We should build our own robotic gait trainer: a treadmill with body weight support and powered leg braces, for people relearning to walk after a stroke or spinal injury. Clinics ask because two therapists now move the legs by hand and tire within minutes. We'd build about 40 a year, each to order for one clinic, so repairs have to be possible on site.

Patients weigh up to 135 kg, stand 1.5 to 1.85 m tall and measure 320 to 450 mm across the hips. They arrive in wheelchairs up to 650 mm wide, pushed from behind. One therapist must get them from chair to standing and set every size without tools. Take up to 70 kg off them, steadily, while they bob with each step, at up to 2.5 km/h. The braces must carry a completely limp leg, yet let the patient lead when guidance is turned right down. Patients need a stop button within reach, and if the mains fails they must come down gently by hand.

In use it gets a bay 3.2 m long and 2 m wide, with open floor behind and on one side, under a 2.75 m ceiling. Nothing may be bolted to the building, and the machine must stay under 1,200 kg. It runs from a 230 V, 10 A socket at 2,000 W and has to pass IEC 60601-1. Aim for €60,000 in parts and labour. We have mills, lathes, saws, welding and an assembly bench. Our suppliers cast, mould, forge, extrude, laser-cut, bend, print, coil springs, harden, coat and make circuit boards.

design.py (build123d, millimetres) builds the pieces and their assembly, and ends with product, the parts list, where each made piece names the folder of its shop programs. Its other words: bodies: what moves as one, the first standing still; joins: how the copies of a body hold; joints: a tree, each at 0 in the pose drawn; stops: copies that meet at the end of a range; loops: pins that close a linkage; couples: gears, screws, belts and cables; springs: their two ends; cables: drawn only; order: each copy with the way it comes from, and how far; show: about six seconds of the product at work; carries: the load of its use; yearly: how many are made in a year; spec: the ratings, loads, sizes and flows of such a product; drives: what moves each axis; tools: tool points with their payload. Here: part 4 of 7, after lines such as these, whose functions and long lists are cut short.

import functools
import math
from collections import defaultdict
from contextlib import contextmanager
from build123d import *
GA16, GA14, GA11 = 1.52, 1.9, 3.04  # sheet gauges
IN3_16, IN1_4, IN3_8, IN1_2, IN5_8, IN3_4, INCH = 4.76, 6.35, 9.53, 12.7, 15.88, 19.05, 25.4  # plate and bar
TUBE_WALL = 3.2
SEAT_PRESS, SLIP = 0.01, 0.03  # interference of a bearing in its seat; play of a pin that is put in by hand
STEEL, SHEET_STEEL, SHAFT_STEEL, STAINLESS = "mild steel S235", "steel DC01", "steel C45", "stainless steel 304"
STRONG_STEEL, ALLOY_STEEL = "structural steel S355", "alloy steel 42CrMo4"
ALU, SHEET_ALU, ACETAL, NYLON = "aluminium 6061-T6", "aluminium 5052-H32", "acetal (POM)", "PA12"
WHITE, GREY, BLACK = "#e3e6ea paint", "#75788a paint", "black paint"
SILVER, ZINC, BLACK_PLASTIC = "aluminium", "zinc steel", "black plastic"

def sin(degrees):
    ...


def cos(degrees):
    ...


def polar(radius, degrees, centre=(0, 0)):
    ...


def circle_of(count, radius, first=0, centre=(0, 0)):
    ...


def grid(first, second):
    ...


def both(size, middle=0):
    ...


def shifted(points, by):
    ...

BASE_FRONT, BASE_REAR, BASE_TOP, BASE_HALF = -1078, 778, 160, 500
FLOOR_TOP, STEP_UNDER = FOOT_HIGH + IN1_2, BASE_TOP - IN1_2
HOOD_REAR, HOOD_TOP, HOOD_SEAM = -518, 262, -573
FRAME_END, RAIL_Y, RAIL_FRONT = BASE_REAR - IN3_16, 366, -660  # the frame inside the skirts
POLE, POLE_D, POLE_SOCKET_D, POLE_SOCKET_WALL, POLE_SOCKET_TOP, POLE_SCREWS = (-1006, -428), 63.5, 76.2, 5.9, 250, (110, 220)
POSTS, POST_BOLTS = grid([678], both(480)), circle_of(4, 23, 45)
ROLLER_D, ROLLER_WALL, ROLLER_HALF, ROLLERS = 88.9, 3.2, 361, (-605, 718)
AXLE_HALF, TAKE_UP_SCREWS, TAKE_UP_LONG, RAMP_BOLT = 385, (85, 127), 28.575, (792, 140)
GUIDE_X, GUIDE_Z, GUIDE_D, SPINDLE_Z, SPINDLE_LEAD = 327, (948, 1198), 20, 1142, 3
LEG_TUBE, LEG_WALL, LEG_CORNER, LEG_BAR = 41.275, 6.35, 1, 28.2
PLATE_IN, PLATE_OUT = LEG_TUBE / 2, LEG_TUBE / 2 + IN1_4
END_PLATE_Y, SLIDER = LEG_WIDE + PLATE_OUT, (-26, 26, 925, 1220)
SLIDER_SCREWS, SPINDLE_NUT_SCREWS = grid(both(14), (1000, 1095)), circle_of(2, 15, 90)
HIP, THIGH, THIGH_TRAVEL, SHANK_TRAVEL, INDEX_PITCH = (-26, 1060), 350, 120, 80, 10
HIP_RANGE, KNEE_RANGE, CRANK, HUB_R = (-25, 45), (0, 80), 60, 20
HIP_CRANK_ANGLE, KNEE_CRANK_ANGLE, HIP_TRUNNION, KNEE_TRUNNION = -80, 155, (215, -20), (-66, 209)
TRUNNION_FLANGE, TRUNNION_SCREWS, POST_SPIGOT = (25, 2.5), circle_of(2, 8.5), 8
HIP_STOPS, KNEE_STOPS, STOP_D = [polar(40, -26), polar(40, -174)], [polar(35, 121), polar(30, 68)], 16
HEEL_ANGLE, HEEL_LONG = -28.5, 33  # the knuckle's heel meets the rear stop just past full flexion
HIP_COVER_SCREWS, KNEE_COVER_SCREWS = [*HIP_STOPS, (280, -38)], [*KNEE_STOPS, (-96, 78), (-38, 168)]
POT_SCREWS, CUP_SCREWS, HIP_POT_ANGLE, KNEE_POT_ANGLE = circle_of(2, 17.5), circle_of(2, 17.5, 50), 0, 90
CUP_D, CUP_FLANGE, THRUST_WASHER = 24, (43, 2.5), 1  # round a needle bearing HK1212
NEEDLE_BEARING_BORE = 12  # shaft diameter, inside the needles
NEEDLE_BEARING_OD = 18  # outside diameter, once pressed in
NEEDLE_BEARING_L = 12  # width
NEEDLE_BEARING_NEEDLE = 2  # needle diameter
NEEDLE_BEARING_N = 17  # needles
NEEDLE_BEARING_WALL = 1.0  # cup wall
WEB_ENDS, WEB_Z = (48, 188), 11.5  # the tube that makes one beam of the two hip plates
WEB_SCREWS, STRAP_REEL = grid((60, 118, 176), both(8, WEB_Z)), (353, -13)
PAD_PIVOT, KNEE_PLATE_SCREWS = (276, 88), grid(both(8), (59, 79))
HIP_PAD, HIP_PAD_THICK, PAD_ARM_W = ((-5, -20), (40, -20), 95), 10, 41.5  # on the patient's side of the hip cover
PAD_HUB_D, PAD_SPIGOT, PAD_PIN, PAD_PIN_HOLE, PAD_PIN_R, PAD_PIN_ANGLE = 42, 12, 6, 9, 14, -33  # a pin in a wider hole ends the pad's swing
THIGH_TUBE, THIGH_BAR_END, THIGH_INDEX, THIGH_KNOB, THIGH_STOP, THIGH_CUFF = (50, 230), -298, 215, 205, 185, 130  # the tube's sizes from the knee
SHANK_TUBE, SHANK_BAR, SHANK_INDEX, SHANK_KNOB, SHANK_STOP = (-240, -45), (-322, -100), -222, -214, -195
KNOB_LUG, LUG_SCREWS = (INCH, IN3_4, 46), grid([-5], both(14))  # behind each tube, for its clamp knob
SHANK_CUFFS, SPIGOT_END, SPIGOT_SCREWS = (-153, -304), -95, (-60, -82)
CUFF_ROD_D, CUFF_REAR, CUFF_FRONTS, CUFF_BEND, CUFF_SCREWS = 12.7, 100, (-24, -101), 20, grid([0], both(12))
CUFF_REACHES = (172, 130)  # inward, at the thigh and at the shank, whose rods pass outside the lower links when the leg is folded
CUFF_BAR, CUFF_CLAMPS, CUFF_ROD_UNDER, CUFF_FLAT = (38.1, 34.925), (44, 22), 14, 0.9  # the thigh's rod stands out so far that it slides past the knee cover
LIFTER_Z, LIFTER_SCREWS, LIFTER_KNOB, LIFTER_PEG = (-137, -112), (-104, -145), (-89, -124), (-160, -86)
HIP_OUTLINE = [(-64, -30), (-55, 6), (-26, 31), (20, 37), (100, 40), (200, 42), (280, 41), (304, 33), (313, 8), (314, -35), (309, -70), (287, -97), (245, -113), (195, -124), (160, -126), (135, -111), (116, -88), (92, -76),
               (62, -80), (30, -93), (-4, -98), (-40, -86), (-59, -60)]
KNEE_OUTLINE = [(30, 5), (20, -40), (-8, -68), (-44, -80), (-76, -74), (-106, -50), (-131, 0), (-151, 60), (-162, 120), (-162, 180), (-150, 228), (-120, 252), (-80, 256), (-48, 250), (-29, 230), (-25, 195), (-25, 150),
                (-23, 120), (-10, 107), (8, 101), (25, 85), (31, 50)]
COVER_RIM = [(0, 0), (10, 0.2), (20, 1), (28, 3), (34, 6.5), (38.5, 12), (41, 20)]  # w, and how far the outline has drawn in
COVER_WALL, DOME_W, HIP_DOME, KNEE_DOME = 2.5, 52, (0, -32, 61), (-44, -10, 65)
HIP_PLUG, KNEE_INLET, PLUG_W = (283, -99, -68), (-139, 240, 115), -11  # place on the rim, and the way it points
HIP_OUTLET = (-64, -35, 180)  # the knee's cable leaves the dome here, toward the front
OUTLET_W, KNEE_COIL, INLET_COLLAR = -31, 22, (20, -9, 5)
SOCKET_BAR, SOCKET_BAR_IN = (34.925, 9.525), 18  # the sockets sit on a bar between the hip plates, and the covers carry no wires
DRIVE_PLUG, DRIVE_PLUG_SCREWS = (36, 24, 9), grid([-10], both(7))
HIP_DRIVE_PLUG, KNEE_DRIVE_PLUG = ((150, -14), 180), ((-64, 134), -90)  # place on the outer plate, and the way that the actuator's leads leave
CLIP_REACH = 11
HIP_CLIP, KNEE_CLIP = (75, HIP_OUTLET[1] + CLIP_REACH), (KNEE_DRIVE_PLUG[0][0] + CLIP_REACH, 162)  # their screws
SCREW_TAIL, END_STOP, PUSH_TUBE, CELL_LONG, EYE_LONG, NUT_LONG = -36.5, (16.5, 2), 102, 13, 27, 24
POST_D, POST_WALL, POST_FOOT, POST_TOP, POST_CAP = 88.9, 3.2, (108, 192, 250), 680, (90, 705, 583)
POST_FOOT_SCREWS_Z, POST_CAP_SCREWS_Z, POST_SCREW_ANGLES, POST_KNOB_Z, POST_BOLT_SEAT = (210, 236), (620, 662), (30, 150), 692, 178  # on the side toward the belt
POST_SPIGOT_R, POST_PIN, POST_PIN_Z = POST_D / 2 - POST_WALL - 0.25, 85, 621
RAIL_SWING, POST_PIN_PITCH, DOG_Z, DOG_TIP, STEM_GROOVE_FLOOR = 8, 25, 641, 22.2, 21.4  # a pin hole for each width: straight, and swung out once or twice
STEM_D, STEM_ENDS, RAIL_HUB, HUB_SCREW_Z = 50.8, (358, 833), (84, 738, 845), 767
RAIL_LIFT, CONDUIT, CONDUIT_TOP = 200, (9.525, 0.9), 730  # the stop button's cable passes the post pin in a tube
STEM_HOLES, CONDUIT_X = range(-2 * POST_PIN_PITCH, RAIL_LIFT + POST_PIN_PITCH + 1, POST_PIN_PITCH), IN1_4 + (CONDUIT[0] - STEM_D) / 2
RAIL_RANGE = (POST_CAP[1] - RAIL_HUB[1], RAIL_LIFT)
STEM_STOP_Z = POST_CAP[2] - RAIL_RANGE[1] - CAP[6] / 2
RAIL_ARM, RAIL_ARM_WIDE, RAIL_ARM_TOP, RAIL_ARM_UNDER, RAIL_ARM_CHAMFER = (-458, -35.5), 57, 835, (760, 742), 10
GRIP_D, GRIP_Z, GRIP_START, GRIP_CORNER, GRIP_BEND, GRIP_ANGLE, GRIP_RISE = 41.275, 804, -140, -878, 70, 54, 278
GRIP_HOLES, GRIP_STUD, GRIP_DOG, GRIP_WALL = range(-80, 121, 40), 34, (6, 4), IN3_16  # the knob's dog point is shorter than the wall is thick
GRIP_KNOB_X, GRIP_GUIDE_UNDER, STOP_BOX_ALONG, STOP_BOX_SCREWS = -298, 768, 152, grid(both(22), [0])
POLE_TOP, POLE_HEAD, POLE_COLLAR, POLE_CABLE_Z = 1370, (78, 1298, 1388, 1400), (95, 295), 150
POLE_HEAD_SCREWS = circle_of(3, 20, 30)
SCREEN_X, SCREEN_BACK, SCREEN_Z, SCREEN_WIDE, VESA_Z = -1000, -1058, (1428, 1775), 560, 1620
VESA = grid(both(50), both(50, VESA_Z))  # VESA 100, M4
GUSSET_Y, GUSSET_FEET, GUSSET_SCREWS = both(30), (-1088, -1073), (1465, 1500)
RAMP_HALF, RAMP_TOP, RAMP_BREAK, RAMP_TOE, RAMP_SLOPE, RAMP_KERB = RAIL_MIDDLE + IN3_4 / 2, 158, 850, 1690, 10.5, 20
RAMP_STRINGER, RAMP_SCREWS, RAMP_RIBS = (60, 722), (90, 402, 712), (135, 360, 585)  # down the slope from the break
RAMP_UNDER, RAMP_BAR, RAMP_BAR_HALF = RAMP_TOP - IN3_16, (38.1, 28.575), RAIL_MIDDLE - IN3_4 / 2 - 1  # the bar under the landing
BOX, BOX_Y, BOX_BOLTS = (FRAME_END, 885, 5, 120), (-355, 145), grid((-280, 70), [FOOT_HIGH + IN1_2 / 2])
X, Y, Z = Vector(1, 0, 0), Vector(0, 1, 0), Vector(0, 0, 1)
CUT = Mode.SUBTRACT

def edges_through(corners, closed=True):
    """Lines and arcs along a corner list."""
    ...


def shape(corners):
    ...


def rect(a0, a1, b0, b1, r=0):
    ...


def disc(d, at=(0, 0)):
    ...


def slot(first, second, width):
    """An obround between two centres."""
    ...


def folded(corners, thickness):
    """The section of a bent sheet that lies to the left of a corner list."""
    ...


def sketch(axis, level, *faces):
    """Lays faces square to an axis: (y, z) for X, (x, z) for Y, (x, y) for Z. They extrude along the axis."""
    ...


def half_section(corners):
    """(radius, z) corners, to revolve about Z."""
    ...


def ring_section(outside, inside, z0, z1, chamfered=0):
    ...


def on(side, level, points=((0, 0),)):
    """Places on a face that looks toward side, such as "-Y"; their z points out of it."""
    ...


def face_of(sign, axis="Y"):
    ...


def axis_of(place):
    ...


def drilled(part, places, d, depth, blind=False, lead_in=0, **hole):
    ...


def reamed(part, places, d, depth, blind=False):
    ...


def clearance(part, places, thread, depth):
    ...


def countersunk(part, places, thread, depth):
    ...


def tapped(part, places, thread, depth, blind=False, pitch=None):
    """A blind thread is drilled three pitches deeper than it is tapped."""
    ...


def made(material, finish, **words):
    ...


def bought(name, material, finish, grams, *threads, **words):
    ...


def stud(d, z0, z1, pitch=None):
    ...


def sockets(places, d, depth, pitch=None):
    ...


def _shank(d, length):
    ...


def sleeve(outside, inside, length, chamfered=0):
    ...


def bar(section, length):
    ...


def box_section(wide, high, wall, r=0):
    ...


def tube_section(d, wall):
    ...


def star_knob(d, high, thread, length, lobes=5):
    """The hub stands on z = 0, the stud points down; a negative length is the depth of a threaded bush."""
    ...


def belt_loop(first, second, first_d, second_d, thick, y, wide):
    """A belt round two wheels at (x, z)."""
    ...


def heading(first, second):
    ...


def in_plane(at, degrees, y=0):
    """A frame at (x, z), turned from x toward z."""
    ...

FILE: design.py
@made("aluminium 7075-T6", SILVER)
def make_push_tube():
    """It holds the nut against 2 N m: the nut's nose and the load cell's studs are tightened to 12 N m, with high-strength thread locker."""
    with BuildPart() as part:
        revolve(ring_section(23, 0, 0, PUSH_TUBE, 0.5))
        drilled(part, on("-Z", 0), 17, PUSH_TUBE - 10, blind=True)
        tapped(part, on("-Z", 0), 18, 9, blind=True, pitch=1)
        tapped(part, on("+Z", PUSH_TUBE), 8, 10)
        drilled(part, on("+Y", 11.5, [(0, PUSH_TUBE - 5)]) + on("-Y", -11.5, [(0, PUSH_TUBE - 5)]), 4, 4, blind=True)  # for a pin spanner
    return part.part


@bought("in-line load cell 5 kN, 20 x 13, spanner flats 17, studs M8", "stainless steel", "stainless steel", 35, stud(8, 0, -8), stud(8, CELL_LONG, CELL_LONG + 8))
def make_load_cell():
    with BuildPart() as part:
        revolve(half_section([*_shank(8, 8), (4, 0), (10, 0, -1), (10, CELL_LONG, -1), (4, CELL_LONG), (4, CELL_LONG + 8, -0.8), (0, CELL_LONG + 8)]))
        extrude(sketch("Z", 0, *(rect(-10, 10, *both(1.5, y)) for y in both(10))), 4, mode=CUT)
    return part.part


@made(STEEL, ZINC)
def make_rod_eye():
    with BuildPart() as part:
        extrude(sketch("Y", -IN1_2 / 2, shape([(-7, 0), (7, 0), (9.5, EYE_LONG + 9.5, 8.5), (-9.5, EYE_LONG + 9.5, 8.5)])), IN1_2)
        reamed(part, on("+Y", IN1_2 / 2, [(0, EYE_LONG)]), 10, IN1_2)
        tapped(part, on("-Z", 0), 8, 10, blind=True)
    return part.part


@bought("wrapped bush 8 x 10 x 12", "bronze", "bronze", 3)
def make_eye_bush():
    return sleeve(10, 8.05, 12, 0.3)


@made(SHAFT_STEEL, "steel")
def make_trunnion_pin():
    """Two screws free it, and with it the whole actuator."""
    seat, (flange, thick) = (10 - SLIP) / 2, TRUNNION_FLANGE
    with BuildPart() as part:
        revolve(half_section([(0, -14), (4, -14, -0.5), (4, -IN1_4), (seat, -IN1_4, -0.3), (seat, 0), (flange / 2, 0), (flange / 2, thick, -0.4), (0, thick)]))
        countersunk(part, on("+Z", thick, TRUNNION_SCREWS), 3, thick)
    return part.part


# ======== Legs
HIP_PIN, KNEE_PIN = polar(CRANK, HIP_CRANK_ANGLE), polar(CRANK, KNEE_CRANK_ANGLE)
SLIDER_X, CLEVIS, KNEE_CLEVIS = GUIDE_X - HIP[0], IN1_2 + 0.5, (-90, -15, -20)
GROOVE_Y, GROOVE_WIDE, GROOVE_DEEP, INDEX_HOLE = 8, 7, 4.2, 5.6
HIP_PLATE_SCREWS = shifted(SLIDER_SCREWS, (SLIDER_X, -HIP[1]))


def on_socket_bar(across, out):
    """(x, z), from the middle of the bar."""
    return polar(across, HIP_PLUG[2] + 90, polar(out - SOCKET_BAR_IN, HIP_PLUG[2], HIP_PLUG))


SOCKET_BAR_SCREWS = [on_socket_bar(across, 0) for across in both(12)]


def harness_frame(sign, w, at, degrees):
    """On a plate's outer face; x is turned from the leg's x toward z."""
    return Location(Plane((at[0], sign * w, at[1]), x_dir=(cos(degrees), 0, sin(degrees)), z_dir=Y * sign))


def cup_frame(sign, pot_angle):
    """On a plate's outer face, at the joint's axis."""
    return on(face_of(sign), sign * PLATE_OUT)[0] * Rot(0, 0, pot_angle)


def joint_plate(part, plan, sign, trunnion, pot_angle, cover_screws):
    """One of the two plates that carry a joint's bearings and its actuator."""
    outside = functools.partial(on, face_of(sign), sign * PLATE_OUT)
    extrude(sketch("Y", sign * PLATE_IN, shape(plan)), sign * IN1_4)
    reamed(part, outside([(0, 0)]), CUP_D, IN1_4)
    reamed(part, outside([trunnion]), 10, IN1_4)
    tapped(part, [cup_frame(sign, pot_angle) * Pos(*at) for at in POT_SCREWS + CUP_SCREWS] + outside(shifted(TRUNNION_SCREWS, trunnion)), 3, IN1_4)
    reamed(part, outside(cover_screws), POST_SPIGOT, IN1_4)
    return outside


def hip_plate(sign):
    (px, pz), rear = PAD_PIVOT, SLIDER_X + SLIDER[1]
    lug = [(277, -52, 8), (*on_socket_bar(2, -7), 5), (*on_socket_bar(-18.5, -7), 6), (*on_socket_bar(-18.5, 6.5), 6), (*on_socket_bar(18.5, 6.5), 6), (292, -66, 20), (294, -50, 4)]
    plan = [(-49, 6, 8), (-49, -14, 8), (-15, -26, 20), (150, -32, 60), (205, -50, 40), *lug, (rear - 55, -74, 8), (rear, -74, 3), (rear, 50, 3), (rear - 45, 50, 10), (px + 4, pz + 20, 14), (px - 20, pz - 4, 14),
            (rear - 55, 48, 6), (rear - 55, 20, 6), (230, 20, 40), (195, 30, 40), (45, 30, 40), (-22, 22, 20)]
    with BuildPart() as part:
        outside = joint_plate(part, plan, sign, HIP_TRUNNION, HIP_POT_ANGLE, HIP_COVER_SCREWS)
        countersunk(part, outside(HIP_PLATE_SCREWS), 6, IN1_4)
        countersunk(part, outside(WEB_SCREWS), 5, IN1_4)
        reamed(part, outside([PAD_PIVOT]), PAD_SPIGOT, IN1_4)
        reamed(part, outside([polar(PAD_PIN_R, PAD_PIN_ANGLE, PAD_PIVOT)]), PAD_PIN_HOLE, IN1_4)
        countersunk(part, outside(SOCKET_BAR_SCREWS), 4, IN1_4)
        tapped(part, [harness_frame(sign, PLATE_OUT, *HIP_DRIVE_PLUG) * Pos(*at) for at in DRIVE_PLUG_SCREWS], 3, IN1_4)
        tapped(part, outside([HIP_CLIP]), 4, IN1_4)
        tapped(part, outside([STRAP_REEL]), 5, IN1_4)
    return part.part


@made(ALU, SILVER)
def make_near_hip_plate():
    return hip_plate(-1)


@made(ALU, SILVER)
def make_far_hip_plate():
    return hip_plate(1)


@made(ALU, SILVER)
def make_hip_web():
    with BuildPart() as part:
        extrude(sketch("X", WEB_ENDS[0], Pos(0, WEB_Z) * box_section(LEG_TUBE, LEG_TUBE, LEG_WALL, LEG_CORNER)), WEB_ENDS[1] - WEB_ENDS[0])
        tapped(part, on("+Y", PLATE_IN, WEB_SCREWS) + on("-Y", -PLATE_IN, WEB_SCREWS), 5, LEG_WALL)
    return part.part


@bought("locking strap reel 44, webbing 16 x 600 with hook, 300 N", "PA6", BLACK_PLASTIC, 75)
def make_parking_strap():
    """Hooked on the lowest cuff rod, it holds the folded leg without power. Each leg has two, in case one hook slips."""
    with BuildPart() as part:
        revolve(half_section([(2.75, 0), (22, 0, 1), (22, 24, 4), (2.75, 24)]))
        extrude(sketch("Z", 4, rect(-46, -18, *both(1.5))), 16)
        extrude(sketch("Z", 9, Pos(-52, 0) * tube_section(22, 4)), 6)
        extrude(sketch("Z", 9, rect(-56, -45, 5, 12)), 6, mode=CUT)
    return part.part


def knee_plate(sign):
    (tx, tz), edge = KNEE_TRUNNION, -33
    plan = [(21, -24, 18), (21, 74, 10), (11, 91, 6), (edge, 97, 6), (edge, 180, 10), (tx + 14, tz + 14, 12), (tx - 16, tz + 14, 12), (tx - 16, 125, 30), (-106, 84, 10), (-100, 64, 10), (-36, 30, 20), (-22, -24, 18)]
    with BuildPart() as part:
        outside = joint_plate(part, plan, sign, KNEE_TRUNNION, KNEE_POT_ANGLE, KNEE_COVER_SCREWS)
        countersunk(part, outside(KNEE_PLATE_SCREWS), 5, IN1_4)
        tapped(part, [harness_frame(sign, PLATE_OUT, *KNEE_DRIVE_PLUG) * Pos(*at) for at in DRIVE_PLUG_SCREWS], 3, IN1_4)
        tapped(part, outside([KNEE_CLIP]), 4, IN1_4)
    return part.part


@made(ALU, SILVER)
def make_near_knee_plate():
    return knee_plate(-1)


@made(ALU, SILVER)
def make_far_knee_plate():
    return knee_plate(1)


def pin_lock(pin, angle, radius):
    """The place of the set screw that keeps a crank pin in, in one arm of the clevis."""
    return [in_plane(pin, angle, (LEG_BAR + CLEVIS) / 4) * place for place in on("+X", radius)]


def joint_holes(part, pin, lock_angle):
    reamed(part, on("+Y", LEG_BAR / 2), 12, LEG_BAR)
    reamed(part, on("+Y", LEG_BAR / 2, [pin]), 8, LEG_BAR)
    tapped(part, pin_lock(pin, lock_angle, 11), 3, 7.5)
    tapped(part, on("+Z", HUB_R), 5, HUB_R - 5)


def index_features(part, first, travel, stop):
    """The groove for the stop screw, and the row of holes for the index pin; travel is signed."""
    short = math.copysign(GROOVE_WIDE - 6.1, travel) / 2
    extrude(sketch("X", LEG_BAR / 2, slot((GROOVE_Y, stop + short), (GROOVE_Y, stop + travel - short), GROOVE_WIDE)), -GROOVE_DEEP, mode=CUT)
    steps = range(round(abs(travel) / INDEX_PITCH) + 1)
    drilled(part, on("+Y", LEG_BAR / 2, [(0, first + math.copysign(INDEX_PITCH, travel) * k) for k in steps]), INDEX_HOLE, LEG_BAR)


@made(ALU, SILVER)
def make_thigh_bar():
    half = LEG_BAR / 2
    plan = [(-HUB_R, HUB_R, HUB_R - 1), (-HUB_R, -12, 30), (-half, -40, 30), (-half, THIGH_BAR_END, -1), (half, THIGH_BAR_END, -1), (half, -96, 30), (HIP_PIN[0] + 11, HIP_PIN[1] - 8, 20), (HIP_PIN[0] + 11, HIP_PIN[1] + 10, 20),
            (15, -30, 20), (HUB_R, -10, 30), (HUB_R, HUB_R, HUB_R - 1)]
    with BuildPart() as part:
        extrude(sketch("Y", -half, shape(plan)), LEG_BAR)
        extrude(sketch("X", -30, slot((0, -32), (0, -86), CLEVIS)), 60, mode=CUT)
        index_features(part, THIGH_INDEX - THIGH, -THIGH_TRAVEL, THIGH_STOP - THIGH)
        joint_holes(part, HIP_PIN, 0)
    return part.part


@made(ALU, SILVER)
def make_knuckle():
    half = LEG_BAR / 2
    crank = lambda along, across: polar(across, KNEE_CRANK_ANGLE - 90, polar(along, KNEE_CRANK_ANGLE))
    plan = [(HUB_R, HUB_R, HUB_R - 1), (-12, HUB_R, 8), (*crank(35, 10), 30), (*crank(CRANK + 11, 11), 10), (*crank(CRANK + 11, -11), 10), (*crank(16, -13), 8), (-HUB_R + 2, -14, 20), (-half, -36, 20), (-half, SPIGOT_END, -1),
            (half, SPIGOT_END, -1), (half, -42, 20), (*polar(HEEL_LONG + 2, HEEL_ANGLE), 4), (*polar(HUB_R / cos(HEEL_ANGLE), HEEL_ANGLE), 7.5)]
    with BuildPart() as part:
        extrude(sketch("Y", -half, shape(plan)), LEG_BAR)
        extrude(sketch("Z", KNEE_CLEVIS[2], rect(*KNEE_CLEVIS[:2], *both(CLEVIS / 2), 6)), 70, mode=CUT)
        joint_holes(part, KNEE_PIN, KNEE_CRANK_ANGLE)
        tapped(part, on("+X", half, grid([0], SPIGOT_SCREWS)), 6, 14, blind=True)
    return part.part


@made(ALU, SILVER)
def make_shank_bar():
    with BuildPart() as part:
        extrude(sketch("Y", -LEG_BAR / 2, rect(*both(LEG_BAR / 2), *SHANK_BAR, -1)), LEG_BAR)
        index_features(part, SHANK_INDEX, SHANK_TRAVEL, SHANK_STOP)
        drilled(part, on("+Y", LEG_BAR / 2, [(0, SHANK_INDEX - INDEX_PITCH * k) for k in range(1, 6)]), INDEX_HOLE, LEG_BAR)  # the row runs on to the cuff
        tapped(part, on("+Y", LEG_BAR / 2, shifted(CUFF_SCREWS, (0, SHANK_CUFFS[1]))), 4, LEG_BAR)
    return part.part


def leg_tube(part, ends, index, knob, stop, cuff):
    """Its side holes are in both walls, so that it serves either leg."""
    extrude(sketch("Z", ends[0], box_section(LEG_TUBE, LEG_TUBE, LEG_WALL, LEG_CORNER)), ends[1] - ends[0])
    for sign in (-1, 1):
        tapped(part, on(face_of(sign), sign * PLATE_IN, [(0, index)]), 10, LEG_WALL, pitch=1)
        tapped(part, on(face_of(sign), sign * PLATE_IN, shifted(CUFF_SCREWS, (0, cuff))), 4, LEG_WALL)
    tapped(part, on("+X", PLATE_IN, [(GROOVE_Y, stop)]), 6, LEG_WALL)
    clearance(part, on("+X", PLATE_IN, [(0, knob)]), 6, LEG_WALL)
    tapped(part, on("+X", PLATE_IN, shifted(LUG_SCREWS, (0, knob))), 4, LEG_WALL)


@made(ALU, "#d9dadd paint")
def make_thigh_tube():
    with BuildPart() as part:
        leg_tube(part, THIGH_TUBE, THIGH_INDEX, THIGH_KNOB, THIGH_STOP, THIGH_CUFF)
        tapped(part, on("+Y", PLATE_IN, KNEE_PLATE_SCREWS) + on("-Y", -PLATE_IN, KNEE_PLATE_SCREWS), 5, LEG_WALL)
    return part.part


@made(ALU, "#d9dadd paint")
def make_shank_tube():
    with BuildPart() as part:
        leg_tube(part, SHANK_TUBE, SHANK_INDEX, SHANK_KNOB, SHANK_STOP, SHANK_CUFFS[0])
        countersunk(part, on("+X", PLATE_IN, grid([0], SPIGOT_SCREWS)), 6, LEG_WALL)
        tapped(part, on("-X", -PLATE_IN, grid([0], LIFTER_SCREWS)), 5, LEG_WALL)
    return part.part


CUP_OUT, CUP_IN, JOINT_SHAFT_D = PLATE_OUT + CUP_FLANGE[1], LEG_BAR / 2 + THRUST_WASHER + 0.1, NEEDLE_BEARING_BORE - 0.01
JOINT_SHAFT_END = CUP_OUT - 0.35


@made("case-hardening steel 16MnCr5", "steel")
def make_joint_shaft():
    """Hardened and ground: the needles run on it."""
    with BuildPart() as part:
        revolve(ring_section(JOINT_SHAFT_D, 0, *both(JOINT_SHAFT_END), 0.5))
        reamed(part, on("+Z", JOINT_SHAFT_END) + on("-Z", -JOINT_SHAFT_END), 5.97, 9, blind=True)
    return part.part


@made("phosphor bronze", "bronze")
def make_joint_spacer():
    """The thrust washer between the link and a bearing cup."""
    return sleeve(CUP_D, 12.1, THRUST_WASHER)


@made(SHAFT_STEEL, "blackened steel")
def make_bearing_cup():
    (flange, thick), spigot, seat, end = CUP_FLANGE, (CUP_D - 0.02) / 2, (NEEDLE_BEARING_OD - 2 * SEAT_PRESS) / 2, CUP_IN - PLATE_OUT
    floor = thick - NEEDLE_BEARING_L - 0.3
    with BuildPart() as part:
        revolve(half_section([(6.5, end), (spigot, end, -0.5), (spigot, 0), (flange / 2, 0), (flange / 2, thick, -0.4), (seat, thick, -0.4), (seat, floor), (6.5, floor)]))
        countersunk(part, on("+Z", thick, CUP_SCREWS), 3, thick)
        clearance(part, on("+Z", thick, POT_SCREWS), 3, thick)
    return part.part


NEEDLE_NAME = "drawn cup needle bearing HK1212, 12 x 18 x 12"  # 7.35 kN static


@bought(NEEDLE_NAME, "case-hardened sheet steel", "bright steel", 5.5)
def make_needle_bearing_cup():
    with BuildPart() as cup:
        Cylinder(NEEDLE_BEARING_OD / 2, NEEDLE_BEARING_L)
        fillet(cup.edges().filter_by(GeomType.CIRCLE), 0.8 * NEEDLE_BEARING_WALL)  # drawn and rolled over
        Cylinder(NEEDLE_BEARING_OD / 2 - NEEDLE_BEARING_WALL, NEEDLE_BEARING_L - 2 * NEEDLE_BEARING_WALL, mode=Mode.SUBTRACT)
        Cylinder(NEEDLE_BEARING_BORE / 2 + 0.2 * NEEDLE_BEARING_NEEDLE, NEEDLE_BEARING_L, mode=Mode.SUBTRACT)  # the lips keep the cage in
    return Pos(0, 0, NEEDLE_BEARING_L / 2) * cup.part


@bought(NEEDLE_NAME, "bearing steel 100Cr6 needles in a steel cage", "bright steel", 4.5)
def make_needle_bearing_needles():
    middle, room = (NEEDLE_BEARING_BORE + NEEDLE_BEARING_NEEDLE) / 2, NEEDLE_BEARING_L - 2 * NEEDLE_BEARING_WALL
    with BuildPart() as needles:
        Cylinder(middle + 0.25 * NEEDLE_BEARING_NEEDLE, room - 0.2)  # the cage
        Cylinder(middle - 0.2 * NEEDLE_BEARING_NEEDLE, room, mode=Mode.SUBTRACT)
        with PolarLocations(middle, NEEDLE_BEARING_N):
            Cylinder(NEEDLE_BEARING_NEEDLE / 2 - 0.01, room - 0.4 * NEEDLE_BEARING_NEEDLE - 0.6)
    return Pos(0, 0, NEEDLE_BEARING_L / 2) * needles.part


POT_NAME = "flat servo potentiometer 22, 5 k, conductive plastic track, metal case, split and knurled shaft 6, keyed 3-pole plug"
POT_PLUG = (*both(6), 9, 17)


@bought(POT_NAME, "aluminium", "#27408b paint", 11)
def make_potentiometer():
    with BuildPart() as part:
        extrude(sketch("Z", 0, disc(28), slot(*POT_SCREWS, 8)), 2)
        extrude(sketch("Z", 2, disc(22), rect(*POT_PLUG)), 4.5)
        extrude(sketch("Z", 0, disc(20)), 0.6, mode=CUT)
        drilled(part, on("-Z", 0), 6.1, 5)
        clearance(part, on("+Z", 2, POT_SCREWS), 3, 2)
    return part.part


@bought(POT_NAME, "stainless steel", "steel", 3)
def make_potentiometer_shaft():
    with BuildPart() as part:
        revolve(ring_section(6, 0, -8, 4.9, 0.3))
        extrude(sketch("Z", -8, rect(-4, 4, *both(0.4))), 7, mode=CUT)
    return part.part


@made(ALLOY_STEEL, "blackened steel")
def make_plate_spacer():
    """Its spigots sit in both plates, so that it can stop the leg against the motor's peak torque."""
    spigot, end = (POST_SPIGOT - SLIP) / 2, PLATE_OUT - 0.05
    half = [(0, end), (spigot, end, -0.3), (spigot, PLATE_IN), (6, PLATE_IN, -0.3)]
    with BuildPart() as part:
        revolve(half_section([*((r, -z, *rest) for r, z, *rest in half), *half[::-1]]))
        clearance(part, on("+Z", end) + on("-Z", -end), 4, end)
    return part.part


@bought("polyurethane buffer sleeve 16 x 12 x 40, 95 Shore A", "rubber", "#8a2f1c rubber", 5)
def make_stop_sleeve():
    return sleeve(STOP_D, 11.7, 40)


PLUNGER_NAME = "index plunger M10x1, short, pin 5, travel 5"


@bought(PLUNGER_NAME, "steel", ZINC, 8, stud(10, 0, -6, 1))
def make_plunger_body():
    with BuildPart() as part:
        extrude(sketch("Z", 0, shape(circle_of(6, 7.5))), 10)
        revolve(half_section([*_shank(10, 6), (5, 0), (0, 0)]))
        drilled(part, on("+Z", 10), 5.06, 16)
    return part.part


@bought(PLUNGER_NAME, "PA6", BLACK_PLASTIC, 9)
def make_plunger_knob():
    with BuildPart() as part:
        revolve(half_section([(0, -11), (2.5, -11, -0.4), (2.5, 10.1), (6.5, 10.1), (7, 17, 4), (11, 21, 2), (11, 27, 3), (0, 29)]))
    return part.part


LEG_STUD = 27


@made(ALU, "#d9dadd paint")
def make_knob_lug():
    wide, thick, high = KNOB_LUG
    with BuildPart() as part:
        extrude(sketch("Z", -high / 2, rect(0, thick, *both(wide / 2), 2)), high)
        tapped(part, on("+X", thick), 6, thick)
        countersunk(part, on("+X", thick, LUG_SCREWS), 4, thick)
    return part.part


@bought("lobed knob 42, stud M6", "PA6", BLACK_PLASTIC, 28, stud(6, 0, -LEG_STUD))
def make_leg_knob():
    with BuildPart() as part:
        revolve(half_section([*_shank(6, LEG_STUD), (3, 0), (21, 0, 3), (21, 17, 3), (0, 17)]))
        extrude(sketch("Z", 0, *(disc(9, at) for at in circle_of(8, 23.5, 22.5))), 17, mode=CUT)
    return part.part


def cuff_clamp(high):
    with BuildPart() as part:
        extrude(sketch("Z", 0, rect(*both(CUFF_BAR[0] / 2), *both(CUFF_BAR[1] / 2), 3)), high)
        drilled(part, on("+X", CUFF_BAR[0] / 2, [(0, high - CUFF_ROD_UNDER)]), 12.8, CUFF_BAR[0])
        countersunk(part, on("+Z", high, CUFF_SCREWS), 4, high)
        tapped(part, on("+Z", high), 6, 9)
    return part.part


@made(ALU, "#e9eaee paint")
def make_thigh_cuff_clamp():
    return cuff_clamp(CUFF_CLAMPS[0])


@made(ALU, "#e9eaee paint")
def make_cuff_clamp():
    return cuff_clamp(CUFF_CLAMPS[1])


def cuff_rod(front, reach):
    """It runs along x through its clamp, then turns in behind the leg, toward -z. The clamp's screw bears on its flat, so that it cannot swivel."""
    path = Wire(edges_through([(front, 0), (CUFF_REAR, 0, CUFF_BEND), (CUFF_REAR, -reach)], closed=False))
    with BuildPart() as part:
        sweep(sketch("X", front, disc(CUFF_ROD_D)), Plane.XZ * path)
        extrude(sketch("Z", CUFF_ROD_D / 2 - CUFF_FLAT, rect(front - 1, CUFF_REAR, *both(CUFF_ROD_D))), 2 * CUFF_FLAT, mode=CUT)
    return part.part


@made("stainless steel 420", "stainless steel")
def make_thigh_cuff_rod():
    return cuff_rod(CUFF_FRONTS[0], CUFF_REACHES[0])


@made("stainless steel 420", "stainless steel")
def make_shank_cuff_rod():
    return cuff_rod(CUFF_FRONTS[1], CUFF_REACHES[1])


def clamping_lever(thread, length, hub, reach):
    """Its arm points toward -y."""
    with BuildPart() as part:
        revolve(half_section([*_shank(thread, length), (thread / 2, 0), (hub / 2, 0), (hub / 2, 24, 3), (0, 24)]))
        extrude(sketch("X", -5.5, shape([(0, 10), (0, 22), (-reach, 34, 3), (-reach, 26, 3)])), 11)
    return part.part


@bought("adjustable clamping lever M6 x 10, lever 55", "zinc", BLACK, 35, stud(6, 0, -10))
def make_cuff_lever():
    return clamping_lever(6, 10, 16, 55)


@bought("adjustable clamping lever M8 x 70, lever 80", "zinc", BLACK, 110, stud(8, -40, -70))
def make_pad_lever():
    return clamping_lever(8, 70, 36, 80)


@made(ALU, SILVER)
def make_pad_spacer():
    return sleeve(18, 8.5, LEG_TUBE, 0.3)


def pad_screws(turn=0, centre=(0, 0)):
    return circle_of(3, 13, turn + 60, centre)


@made(STEEL, ZINC)
def make_pad_hub():
    """The pad lever's stud draws it against the inner hip plate."""
    spigot, top = PAD_SPIGOT / 2 - SLIP, PAD_ARM_W - PLATE_OUT
    with BuildPart() as part:
        revolve(half_section([(0, -6), (spigot, -6, -0.5), (spigot, 0), (PAD_HUB_D / 2, 0, -0.5), (PAD_HUB_D / 2, top, -0.5), (0, top)]))
        tapped(part, on("+Z", top), 8, top + 6)
        tapped(part, on("+Z", top, pad_screws()), 5, top)
        reamed(part, on("+Z", top, [(PAD_PIN_R, 0)]), PAD_PIN, top)
    return part.part


@made(ALU, "#e9eaee paint")
def make_pad_arm():
    """It sets the hip pad's height. The patient's side load presses it on the cover's bosses, and through them on the hip plate."""
    (px, pz), ((x, z), *_), r = PAD_PIVOT, HIP_PAD, PAD_HUB_D / 2
    plan = [(px + r, pz + r, r), (px - r, pz + r, r), (px - r, z + 24, 30), (x, z + 24), (x, z - 24), (px + r, z - 24, 70)]
    with BuildPart() as part:
        extrude(sketch("Y", -IN1_4 / 2, shape(plan), slot(*HIP_PAD)), IN1_4)
        clearance(part, on("+Y", IN1_4 / 2, [PAD_PIVOT]), 8, IN1_4)
        clearance(part, on("+Y", IN1_4 / 2, pad_screws(PAD_PIN_ANGLE, PAD_PIVOT)), 5, IN1_4)
    return part.part


@made("foam", "black rubber")
def make_hip_pad():
    with BuildPart() as part:
        extrude(sketch("Y", -HIP_PAD_THICK / 2, slot(*HIP_PAD)), HIP_PAD_THICK)
    return part.part


@made(ALU, "#d9dadd paint")
def make_lifter_bracket():
    """The foot straps hook on its peg, and are made fast at its knob."""
    (low, high), foot, (px, pz) = LIFTER_Z, -PLATE_IN - 8, LIFTER_PEG
    plan = [(-PLATE_IN, low - 15), (-PLATE_IN, high + 15), (foot, high + 15), (foot, high, 2), (px + 28, high, 8), (px + 6, pz + 14, 7), (px - 12, pz + 4, 7), (px + 18, low, 10), (foot, low, 2), (foot, low - 15)]
    with BuildPart() as part:
        extrude(sketch("Y", -IN1_2 / 2, shape(plan)), IN1_2)
        tapped(part, on("+Y", IN1_2 / 2, [LIFTER_KNOB, LIFTER_PEG]), 6, IN1_2)
        countersunk(part, on("-X", foot, grid([0], LIFTER_SCREWS)), 5, 8)
    return part.part


def strap_button(d):
    with BuildPart() as part:
        revolve(half_section([*_shank(6, 10), (3, 0), (5, 0), (5, 8), (d / 2, 8, 1), (d / 2, 16, 2.5), (0, 16)]))
    return part.part


@bought("knurled knob 24, stud M6 x 10", "PA6", BLACK_PLASTIC, 9, stud(6, 0, -10))
def make_strap_knob():
    return strap_button(24)


@bought("knurled knob 14, stud M6 x 10", "PA6", "#3b3b3d plastic", 6, stud(6, 0, -10))
def make_strap_peg():
    return strap_button(14)


@made(ALU, SILVER)
def make_socket_bar():
    wide, thick = SOCKET_BAR
    ends = grid(both(math.dist(*SOCKET_BAR_SCREWS) / 2), [0])
    with BuildPart() as part:
        extrude(sketch("Y", -PLATE_IN, rect(*both(wide / 2), *both(thick / 2))), LEG_TUBE)
        tapped(part, on("+Z", thick / 2, grid([0], both(PLUG_W))), 12, thick, pitch=1)
        tapped(part, on("+Y", PLATE_IN, ends) + on("-Y", -PLATE_IN, ends), 4, 10, blind=True)
    return part.part


PLUG_ENDS = (-9, 31)


def angled_plug():
    """The socket's collar stands on z = 0; its neck passes the cover."""
    tail, top = PLUG_ENDS
    with BuildPart() as part:
        revolve(half_section([(0, tail), (6, tail, -0.5), (6, 15), (8.5, 15), (8.5, top, 3), (0, top)]))
        extrude(sketch("Z", 0, shape(circle_of(6, 7.5 / cos(30)))), 3)
    return part.part


@bought("angled power plug M12, L-coded, 4 poles, 63 V 16 A, with its panel socket", "PA6", BLACK_PLASTIC, 24, stud(12, 0, PLUG_ENDS[0], 1))
def make_motor_plug():
    return angled_plug()


@bought("angled plug M12, A-coded, 17 poles, 30 V 1.5 A, with its panel socket", "PA6", BLACK_PLASTIC, 24, stud(12, 0, PLUG_ENDS[0], 1))
def make_sensor_plug():
    return angled_plug()


@bought("flat hybrid connector, keyed and latched, 2 poles 16 A and 14 for signals, screw-down socket with plug", "PA6", "#d9d6c8 plastic", 14)
def make_drive_plug():
    """The socket ends the leg's harness. The plug, toward +x, carries one actuator's leads, and comes away with it."""
    long, wide, high = DRIVE_PLUG
    with BuildPart() as part:
        extrude(sketch("Z", 0, rect(-long / 2, 2, *both(wide / 2), 1)), high)
        extrude(sketch("Z", 0.5, rect(2, long / 2, *both(wide / 2 - 2))), high - 1)
        extrude(sketch("Z", 2, rect(-3, long / 2 - 4, wide / 2 - 2, wide / 2 + 1.5)), high - 4)  # latch
        countersunk(part, on("+Z", high, DRIVE_PLUG_SCREWS), 3, high)
    return part.part


@bought("nylon P-clip 6 mm, 10 wide, M4, black", "PA6", BLACK_PLASTIC, 0.65, flexible=True)
def make_cable_clip():
    """Its screw is on the origin, and the cable runs along y."""
    with BuildPart() as part:
        extrude(sketch("Y", -5, disc(8.4, (-CLIP_REACH, 4.2)), rect(-CLIP_REACH, 5, 0, 2.4)), 10)
        extrude(sketch("Y", -5, disc(6, (-CLIP_REACH, 4.2))), 10, mode=CUT)
        clearance(part, on("+Z", 2.4), 4, 2.4)
    return part.part


@bought("cable tie 3.6 x 140, nylon, 180 N", "PA6", "white plastic", 0.7, flexible=True)
def make_cable_tie():
    """Round the push tube and the load cell's lead."""
    return belt_loop((0, 0), (13, 0), 23, 3, 1, -1.8, 3.6)


@bought("slit rubber grommet for a 12 mm hole in a 14 mm wall, cable 6", "rubber", "black rubber", 2.5)
def make_knee_grommet():
    """It lies between the cover's two halves, and stays on the cable when they come off."""
    _, low, high = INLET_COLLAR
    with BuildPart() as part:
        revolve(half_section([(3.1, low - 2), (8.5, low - 2, 1), (8.5, low), (6.15, low), (6.15, high), (8.5, high), (8.5, high + 2, 1), (3.1, high + 2)]))
    return part.part


# ======== Drive covers: each half is a rounded shell, with a dome over the crank on all but the inner hip halves
def cover_section(outline, drawn_in, w):
    line = Edge.make_spline([Vector(*spot) for spot in outline], periodic=True)
    spots = [line.position_at(k / 64) + (line.tangent_at(k / 64).cross(Z)) * drawn_in for k in range(64)]
    return sketch("Y", w, Face(Wire([Edge.make_spline(spots, periodic=True, parameters=list(range(65)))])))[0]


@functools.cache
def cover_body(knee, sign, wall, domed):
    """The outer body on that side of the leg's middle plane; with a wall, the room inside it."""
    outline, (x, z, r) = (KNEE_OUTLINE, KNEE_DOME) if knee else (HIP_OUTLINE, HIP_DOME)
    top = COVER_RIM[-1][0]
    with BuildPart() as part:
        loft([cover_section(outline, drawn_in + wall * (1 - 0.6 * (w / top) ** 6), sign * (w * (1 - wall / top) - (wall > 0 == w))) for w, drawn_in in COVER_RIM])
        if domed:
            flank = Edge.make_spline([Vector(r - wall, 0, 24), Vector(r - 6 - wall, 0, 43 - wall / 2), Vector(r - 20 - wall / 2, 0, DOME_W - wall)], tangents=[Z, Vector(-1, 0, 0.15)])
            dome = Face(Wire([flank, *Wire.make_polygon([flank @ 1, (0, 0, DOME_W - wall), (0, 0, 24), flank @ 0], close=False).edges()]))
            revolve(on(face_of(sign), 0, [(x, z)])[0] * dome, Axis((x, 0, z), Y))
    return part.part


def plug_place(plug, w):
    return in_plane(plug, plug[2], w) * Rot(0, 90, 0)


def socket_place(w):
    return plug_place(HIP_PLUG, w) * Pos(0, 0, SOCKET_BAR[1] / 2 - SOCKET_BAR_IN)


def drive_cover(knee, sign, outer):
    """The outer half carries the inserts; the screws come through the inner half. Plugs and cables pass in notches that are open to the seam."""
    domed = knee or outer  # the inner hip cover is flat, for the hip pad
    body, spots = cover_body(knee, sign, 0, domed), KNEE_COVER_SCREWS if knee else HIP_COVER_SCREWS
    if knee:
        openings = [(PLATE_IN + 0.7, shape([(-23, 20), (-23, 0), (-33, -100), (70, -100), (70, 40), (22, 28)])), (PLATE_IN + 0.7, rect(-22, 22, 80, 140))]
    else:
        openings = [(LEG_BAR / 2 + 0.8, shape([(-10, 0), (-90, -50), (-90, -120), (75, -120), (62, -60), (20, 0)])), (PLATE_OUT + 0.5, rect(295, 330, -72, 24))]
    with BuildPart() as part:
        add(body)
        add(cover_body(knee, sign, COVER_WALL, domed), mode=CUT)
        for half, opening in openings:
            extrude(sketch("Y", -half, opening), 2 * half, mode=CUT)
        for spot in spots:
            boss = extrude(sketch("Y", sign * PLATE_OUT, disc(10, spot)), sign * DOME_W, mode=Mode.PRIVATE)
            add(boss & cover_body(knee, sign, COVER_WALL / 2, domed))
        if knee:
            d, low, high = INLET_COLLAR
            inlet = plug_place(KNEE_INLET, 0) * Pos(0, 0, low)
            extrude(inlet * (disc(d) & rect(-d, d, 0, sign * d)), high - low, dir=axis_of(inlet))
            extrude(inlet * disc(12), high - low, mode=CUT)
        else:
            extrude(plug_place(HIP_PLUG, 0) * slot((0, -sign * 10), (0, -sign * PLUG_W), 13), 8, both=True, mode=CUT)
        if outer:
            drilled(part, on(face_of(-sign), sign * PLATE_OUT, spots), 5, 8.5)
            mark = max(abs(hit[0].Y) for hit in body.find_intersection_points(Axis.Y))
            drilled(part, on(face_of(sign), sign * (mark + 2)), 11, 3)  # marks the joint's axis
        else:
            clearance(part, on(face_of(-sign), sign * PLATE_OUT, spots), 4, 6)
            drilled(part, on(face_of(sign), sign * (DOME_W + 1), spots), 7.6, DOME_W + 1 - PLATE_OUT - 6)
            if not knee:
                extrude(plug_place(HIP_OUTLET, 0) * slot((0, 0), (0, -sign * OUTLET_W), 8), 14, both=True, mode=CUT)
    return part.part


@made(NYLON, WHITE)
def make_left_outer_hip_cover():
    return drive_cover(False, -1, True)


@made(NYLON, WHITE)
def make_left_inner_hip_cover():
    return drive_cover(False, 1, False)


@made(NYLON, WHITE)
def make_right_outer_hip_cover():
    return drive_cover(False, 1, True)


@made(NYLON, WHITE)
def make_right_inner_hip_cover():
    return drive_cover(False, -1, False)


@made(NYLON, WHITE)
def make_left_outer_knee_cover():
    return drive_cover(True, -1, True)


@made(NYLON, WHITE)
def make_left_inner_knee_cover():
    return drive_cover(True, 1, False)


@made(NYLON, WHITE)
def make_right_outer_knee_cover():
    return drive_cover(True, 1, True)


@made(NYLON, WHITE)
def make_right_inner_knee_cover():
    return drive_cover(True, -1, False)


# ======== Handrails
def round_post(radius, *heights):
    return [Rot(0, 0, angle) * place for angle in POST_SCREW_ANGLES for place in on("+X", radius, grid([0], heights))]


def pin_holes(side, radius):
    return [Rot(0, 0, RAIL_SWING * k) * on(side, radius, [(0, POST_PIN_Z + POST_PIN_PITCH * k)])[0] for k in (-1, 0, 1)]


@made(STEEL, WHITE)
def make_post_foot():
    (d, shoulder, top), spigot = POST_FOOT, POST_SPIGOT_R
    with BuildPart() as part:
        revolve(half_section([(8, BASE_TOP), (d / 2, BASE_TOP), (d / 2, BASE_TOP + 6), (POST_D / 2 + 1, shoulder), (spigot, shoulder), (spigot, top, -1.5), (33, top), (33, POST_BOLT_SEAT), (8, POST_BOLT_SEAT)]))
        clearance(part, on("+Z", POST_BOLT_SEAT, POST_BOLTS), 8, POST_BOLT_SEAT - BASE_TOP)
        tapped(part, round_post(spigot, *POST_FOOT_SCREWS_Z), 8, 8.5)
    return part.part

@made(STEEL, WHITE)
def make_post_tube():
    with BuildPart() as part:
        extrude(sketch("Z", POST_FOOT[1], tube_section(POST_D, POST_WALL)), POST_TOP - POST_FOOT[1])
        drilled(part, round_post(POST_D / 2, *POST_FOOT_SCREWS_Z, *POST_CAP_SCREWS_Z) + round_post(POST_D / 2, DOG_Z)[:1], 8.2, 4)
        clearance(part, pin_holes("+Y", POST_D / 2), 12, 4)
    return part.part


@made(ALU, "#dedde6 paint")
def make_post_cap():
    (d, top, low), spigot, bore = POST_CAP, POST_SPIGOT_R, STEM_D / 2 + 0.1
    with BuildPart() as part:
        revolve(half_section([(bore, low), (spigot, low, -1.5), (spigot, POST_TOP), (d / 2, POST_TOP), (d / 2, top, -1.5), (bore, top, -0.8)]))
        tapped(part, round_post(spigot, *POST_CAP_SCREWS_Z) + round_post(spigot, DOG_Z)[:1], 8, 16)
        tapped(part, on("+Y", d / 2, [(0, POST_KNOB_Z)]), 10, 20.5)
        drilled(part, pin_holes("+Y", spigot), 12.2, 2 * spigot)
        drilled(part, pin_holes("-Y", -spigot), 16, 7, blind=True, step=True)  # room for the pin's balls
    return part.part


STEM_FRAME = Rot(0, 0, POST_SCREW_ANGLES[0])
STEM_GROOVE = rect(*both(STEM_D / 2 * sin(RAIL_SWING + math.degrees(math.asin(8 / STEM_D)))), DOG_Z - RAIL_RANGE[1] - 10, DOG_Z - RAIL_RANGE[0] + 10, 5)


@made(STRONG_STEEL, "#55566a paint")
def make_rail_stem():
    """The pin through one of its holes sets height and width, and the knob takes out the play. A screw in its groove ends the swing."""
    square = lambda places: [STEM_FRAME.inverse() * place for place in places]
    with BuildPart() as part:
        extrude(sketch("Z", STEM_ENDS[0], tube_section(STEM_D, IN1_4)), STEM_ENDS[1] - STEM_ENDS[0])
        extrude(sketch("X", STEM_GROOVE_FLOOR, STEM_GROOVE), IN1_4, mode=CUT)
        drilled(part, square(on("-X", -STEM_D / 2, [(0, GRIP_Z)])), 12, STEM_D)
        drilled(part, square(on("+Y", STEM_D / 2, [(0, POST_PIN_Z - lift) for lift in STEM_HOLES])), 12.2, STEM_D)
        tapped(part, square(on("+X", STEM_D / 2, [(0, STEM_STOP_Z)])), 6, 7)
    return part.part


@made(STEEL, "#55566a paint")
def make_stem_conduit():
    return bar(tube_section(*CONDUIT), CONDUIT_TOP - STEM_ENDS[0])


@made(STEEL, WHITE)
def make_rail_hub():
    (d, low, top), bore = RAIL_HUB, STEM_D / 2 + 0.1
    with BuildPart() as part:
        revolve(half_section([(bore, low, -0.8), (d / 2, low, -1), (d / 2, top, 4), (0, top), (0, STEM_ENDS[1]), (bore, STEM_ENDS[1])]))
        drilled(part, on("-X", -d / 2, [(0, GRIP_Z)]), 12, 18)
        tapped(part, on("+X", d / 2, [(0, HUB_SCREW_Z)]), 6, 18)
    return part.part


FAR_ARM_PLAN = [(RAIL_ARM_WIDE / 2, 700), (RAIL_ARM_WIDE / 2, RAIL_ARM_TOP, 2 * GA11), (0, RAIL_ARM_TOP)]
NEAR_ARM_PLAN = [(-y, *rest) for y, *rest in FAR_ARM_PLAN[::-1]]
ARM_TILT = heading(*zip(RAIL_ARM, RAIL_ARM_UNDER))
ARM_FLOOR_FRAME = in_plane((RAIL_ARM[0], RAIL_ARM_UNDER[0]), ARM_TILT)


def rail_arm_half(plan):
    """The two halves are butt welded along the top, and the seam is ground flush."""
    front, rear = RAIL_ARM
    with BuildPart() as part:
        extrude(sketch("X", front, folded(plan, GA11)), rear - front)
        split(bisect_by=Plane(ARM_FLOOR_FRAME))
        split(bisect_by=Plane((front, 0, RAIL_ARM_UNDER[0] + RAIL_ARM_CHAMFER), z_dir=(1, 0, 1)))
        extrude(sketch("Z", RAIL_ARM_TOP - GA11, disc(RAIL_HUB[0])), GA11, mode=CUT)
    return part.part


@made(SHEET_STEEL, WHITE)
def make_near_arm_half():
    return rail_arm_half(NEAR_ARM_PLAN)


@made(SHEET_STEEL, WHITE)
def make_far_arm_half():
    return rail_arm_half(FAR_ARM_PLAN)


@made(SHEET_STEEL, WHITE)
def make_rail_arm_floor():
    with BuildPart() as part:
        extrude(sketch("Z", 0, rect(RAIL_ARM_CHAMFER + 1, RAIL_ARM[1] - RAIL_ARM[0] - 7, *both(RAIL_ARM_WIDE / 2 - GA11))), GA11)
        drilled(part, on("+Z", GA11, [(GRIP_KNOB_X - RAIL_ARM[0], 0)]), 13, GA11)
    return part.part


@made(STEEL, WHITE)
def make_grip_guide():
    half, top = RAIL_ARM_WIDE / 2 - GA11, RAIL_ARM_TOP - GA11
    with BuildPart() as part:
        extrude(sketch("X", -IN3_4 / 2, shape([(-half, GRIP_GUIDE_UNDER - 4), (half, GRIP_GUIDE_UNDER - 4), (half, top, GA11), (-half, top, GA11)])), IN3_4)
        extrude(sketch("X", -IN3_4 / 2, disc(GRIP_D + 0.5, (0, GRIP_Z))), IN3_4, mode=CUT)
        tapped(part, on("-Z", GRIP_GUIDE_UNDER - 4), 10, 20)
    return part.part


GRIP_FRAME = in_plane((GRIP_CORNER, GRIP_Z), 180 - GRIP_ANGLE) * Rot(180, 0, 0)  # x up the slanted end, z toward the patient
STOP_BOX_FRAME = GRIP_FRAME * Pos(STOP_BOX_ALONG, 0, GRIP_D / 2)


@made(STRONG_STEEL, "#1d1d1d paint")
def make_grip():
    path = Wire(edges_through([(GRIP_START, GRIP_Z), (GRIP_CORNER, GRIP_Z, GRIP_BEND), polar(GRIP_RISE, 180 - GRIP_ANGLE, (GRIP_CORNER, GRIP_Z))], closed=False))
    with BuildPart() as part:
        sweep(Plane.YZ.offset(GRIP_START) * Pos(0, GRIP_Z) * tube_section(GRIP_D, GRIP_WALL), Plane.XZ * path)
        clearance(part, [STOP_BOX_FRAME * place for place in on("+Z", 0, STOP_BOX_SCREWS)], 4, GRIP_D)
        drilled(part, [STOP_BOX_FRAME], 8, 6)
        drilled(part, on("-Z", GRIP_Z - GRIP_D / 2, [(GRIP_KNOB_X + reach, 0) for reach in GRIP_HOLES]), GRIP_DOG[0] + 0.2, 8)
    return part.part


@bought("domed rubber tube plug 41", "rubber", "#1d1d1d rubber", 16)
def make_grip_plug():
    tight = GRIP_D / 2 - GRIP_WALL + 0.3
    with BuildPart() as part:
        revolve(half_section([(12.5, -14), (tight, -14, -1), (tight, 0), (GRIP_D / 2, 0), (GRIP_D / 2, 9, 8), (0, 9), (0, 0), (12.5, 0)]))
    return part.part


@bought("star knob 50, M10 x 25 stud, DIN 6336", "PA6", BLACK_PLASTIC, 55, stud(10, 0, -25))
def make_post_knob():
    return star_knob(50, 30, 10, 25)


@bought("self-locking push-button pin 12 x 85, hardened, with two balls at its tip", "stainless steel", "stainless steel", 120)
def make_post_pin():
    with BuildPart() as part:
        revolve(half_section([(0, -POST_PIN), (5.98, -POST_PIN, -1), (5.98, 0), (9, 0), (9, 4), (6.5, 6), (6.5, 18), (11, 22, 1), (11, 26, 1), (4, 26), (4, 31, 1), (0, 31)]))
    return part.part


@bought("five-lobed hand knob 58 x 26, M10 x 34 stud with dog point 6 x 4, 8.8", "PA6", "#17171f plastic", 65, stud(10, 0, -GRIP_STUD))
def make_grip_knob():
    with BuildPart() as part:
        add(star_knob(58, 26, 10, GRIP_STUD))
        revolve(half_section([*_shank(GRIP_DOG[0], GRIP_STUD + GRIP_DOG[1]), (GRIP_DOG[0] / 2, -GRIP_STUD), (0, -GRIP_STUD)]))
    return part.part


STOP_NAME = "emergency stop station 72 x 56, 32 mm head, 2 NC, with a cable gland underneath"


@bought(STOP_NAME, "PC", "#e0a020 plastic", 110, *sockets(on("-Z", 0, STOP_BOX_SCREWS), 4, 12))
def make_stop_box():
    with BuildPart() as part:
        extrude(sketch("Z", 0, rect(*both(38), *both(28), 6)), 44)
        chamfer(part.edges().group_by(Axis.Z)[-1], 5)
        revolve(ring_section(7.6, 4.2, -7, 0))
        drilled(part, on("+Z", 44), 18.2, 20)
        drilled(part, on("-Z", 0, STOP_BOX_SCREWS), 4, 12)
    return part.part


@bought(STOP_NAME, "PC", "#b01818 plastic", 15)
def make_stop_button():
    with BuildPart() as part:
        revolve(half_section([(0, 30), (9, 30), (9, 52), (16, 52, 1), (16, 68, 4), (0, 68)]))
    return part.part


# ======== Screen
@made(STEEL, WHITE)
def make_pole():
    with BuildPart() as part:
        extrude(sketch("Z", FLOOR_TOP, tube_section(POLE_D, TUBE_WALL)), POLE_TOP - FLOOR_TOP)
        drilled(part, on("+X", POLE_D / 2, [(0, POLE_CABLE_Z)]), 16, 5)
    return part.part


@made(ALU, WHITE)
def make_pole_collar():
    (d, top), bore = POLE_COLLAR, POLE_D / 2 + 0.15
    with BuildPart() as part:
        revolve(half_section([(bore, HOOD_TOP), (d / 2, HOOD_TOP), (d / 2, HOOD_TOP + 4), (bore + 3, top), (bore, top)]))
        tapped(part, on("+Y", d / 2, [(0, HOOD_TOP + 10)]), 5, 16)
    return part.part


@made(ALU, WHITE)
def make_pole_head():
    (d, low, shoulder, top), bore = POLE_HEAD, POLE_D / 2 + 0.1
    with BuildPart() as part:
        revolve(half_section([(bore, low, -0.8), (d / 2, low, -1.5), (d / 2, shoulder, -1.5), (29, shoulder), (29, top), (8, top), (8, POLE_TOP), (bore, POLE_TOP)]))
        tapped(part, on("+Z", top, POLE_HEAD_SCREWS), 6, 16, blind=True)
        tapped(part, on("+Y", d / 2, grid([0], (low + 20, low + 55))), 6, 7.8)
    return part.part


ARM_UNDER, VESA_BACK = POLE_HEAD[3], SCREEN_BACK - IN3_16


@made(ALU, WHITE)
def make_screen_arm():
    x, y = POLE
    with BuildPart() as part:
        extrude(sketch("Z", ARM_UNDER, shape([(x + 31, y - 31, 30), (x + 31, y + 60, 40), (-1040, 50, 10), (-1097, 50, 10), (-1097, -60, 40), (x - 31, y - 31, 28)])), IN5_8)
        drilled(part, on("+Z", ARM_UNDER + IN5_8, [POLE]), 16, IN5_8)
        countersunk(part, on("+Z", ARM_UNDER + IN5_8, shifted(POLE_HEAD_SCREWS, POLE)), 6, IN5_8)
        countersunk(part, on("-Z", ARM_UNDER, grid(GUSSET_FEET, GUSSET_Y)), 5, IN5_8)
    return part.part


@made(ALU, WHITE)
def make_screen_gusset():
    foot = ARM_UNDER + IN5_8
    with BuildPart() as part:
        extrude(sketch("Y", -IN1_2 / 2, shape([(-1097, foot), (VESA_BACK, foot), (VESA_BACK, 1532), (-1072, 1532, 4), (-1103, 1455, 30)])), IN1_2)
        tapped(part, on("-Z", foot, grid(GUSSET_FEET, [0])), 5, 12, blind=True)
        tapped(part, on("+X", VESA_BACK, grid([0], GUSSET_SCREWS)), 5, 10, blind=True)
    return part.part


@made(STEEL, BLACK)
def make_vesa_plate():
    with BuildPart() as part:
        extrude(sketch("X", VESA_BACK, shape([(-40, 1455, 4), (40, 1455, 4), (40, 1535, 6), (70, 1535, 6), (70, 1702, 6), (-70, 1702, 6), (-70, 1535, 6), (-40, 1535, 6)])), IN3_16)
        clearance(part, on("-X", VESA_BACK, VESA), 4, IN3_16)
        countersunk(part, on("+X", SCREEN_BACK, grid(GUSSET_Y, GUSSET_SCREWS)), 5, IN3_16)
    return part.part


@bought("touch monitor 24 inch, 24 V 35 W, VESA 100", "ABS", "#121212 plastic", 5600, *sockets(on("-X", SCREEN_BACK, VESA), 4, 10))
def make_screen():
    low, high = SCREEN_Z
    with BuildPart() as part:
        extrude(sketch("Y", -SCREEN_WIDE / 2, shape([(SCREEN_X, low, 2), (SCREEN_X, high, 2), (SCREEN_X - 32, high, 3), (SCREEN_X - 49, high - 62), (SCREEN_X - 49, low + 68), (SCREEN_X - 30, low, 3)])), SCREEN_WIDE)
        extrude(sketch("X", SCREEN_BACK, rect(*both(130), 1535, 1702, 8)), 10)
        extrude(sketch("X", SCREEN_X - 1.5, rect(*both(SCREEN_WIDE / 2 - 18), low + 24, high - 18)), 2, mode=CUT)
        drilled(part, on("-X", SCREEN_BACK, VESA), 4, 10)
    return part.part


# ======== Ramp
RAMP_FRAME = in_plane((RAMP_BREAK, RAMP_TOP), -RAMP_SLOPE)
RAMP_SCREW_DEPTH = IN3_16 + IN3_4 / 2


def on_slope(along, up=0):
    return polar(up, 90 - RAMP_SLOPE, polar(along, -RAMP_SLOPE, (RAMP_BREAK, RAMP_TOP)))


RAMP_PLAN = [on_slope(838), (RAMP_BREAK, RAMP_TOP, 3 * IN3_16), (ROLLERS[1] + 28, RAMP_TOP)]  # its tongue stands 6 off the belt


@made(SHEET_ALU, SILVER)
def make_ramp_deck():
    tongue = RAMP_PLAN[-1][0]
    with BuildPart() as part:
        extrude(sketch("Y", -RAMP_HALF, folded(RAMP_PLAN, IN3_16)), 2 * RAMP_HALF)
        extrude(sketch("Z", RAMP_TOP - 10, *(rect(tongue - 1, BASE_REAR + 1, *sorted((sign * (RAIL_Y - 2), sign * 420))) for sign in (-1, 1))), 20, mode=CUT)
    return part.part


@made("rubber", "#3a3b3c rubber")
def make_ramp_mat():
    with BuildPart() as part:
        extrude(sketch("Z", 0, rect(3, 835, *both(RAMP_HALF - 1), 3)), 2)
    return part.part


@made(ALU, SILVER)
def make_ramp_stringer():
    with BuildPart() as part:
        extrude(sketch("X", RAMP_STRINGER[0], rect(*both(IN3_4 / 2), *both(IN3_4 / 2))), RAMP_STRINGER[1] - RAMP_STRINGER[0])
        tapped(part, on("+Y", IN3_4 / 2, grid(RAMP_SCREWS, [0])), 6, IN3_4)
    return part.part


@made(ALU, SILVER)
def make_ramp_rib():
    return bar(rect(*both(IN3_4 / 2), *both(IN3_4 / 2)), 2 * (RAMP_HALF - IN3_4))


@made(ALU, SILVER)
def make_ramp_bar():
    """It carries the landing across the belt's width, from one take-up block to the other."""
    return bar(rect(*both(RAMP_BAR[0] / 2), *both(RAMP_BAR[1] / 2)), 2 * RAMP_BAR_HALF)


@made(SHEET_ALU, WHITE)
def make_ramp_side():
    front = BASE_REAR + 1.5
    plan = [(front, 122), (870, 122, 10), (885, 103, 10), (1495, 0, 30), (RAMP_TOE, 0), (RAMP_TOE, 7), (1505, 52, 200), (RAMP_BREAK, RAMP_TOP + RAMP_KERB, 100), (808, RAMP_TOP + RAMP_KERB, 20), (front, RAMP_TOP, 4)]
    with BuildPart() as part:
        extrude(sketch("Y", -IN1_4 / 2, shape(plan)), IN1_4)
        clearance(part, on("+Y", IN1_4 / 2, [RAMP_BOLT]), 8, IN1_4)
        clearance(part, on("+Y", IN1_4 / 2, [on_slope(along, -RAMP_SCREW_DEPTH) for along in RAMP_SCREWS]), 6, IN1_4)
    return part.part


# ======== Power box
BOX_PAINT, BOX_ENDS = "#dde3d4 paint", (BOX_Y[0] + IN3_8 / 2, BOX_Y[1] - IN3_8 / 2)
BOX_HOOD_PLAN = [(BOX[1] - GA16 - 0.3, BOX[3]), (BOX[0], BOX[3], 2 * GA16), (BOX[0], BOX[2] - 1.5)]
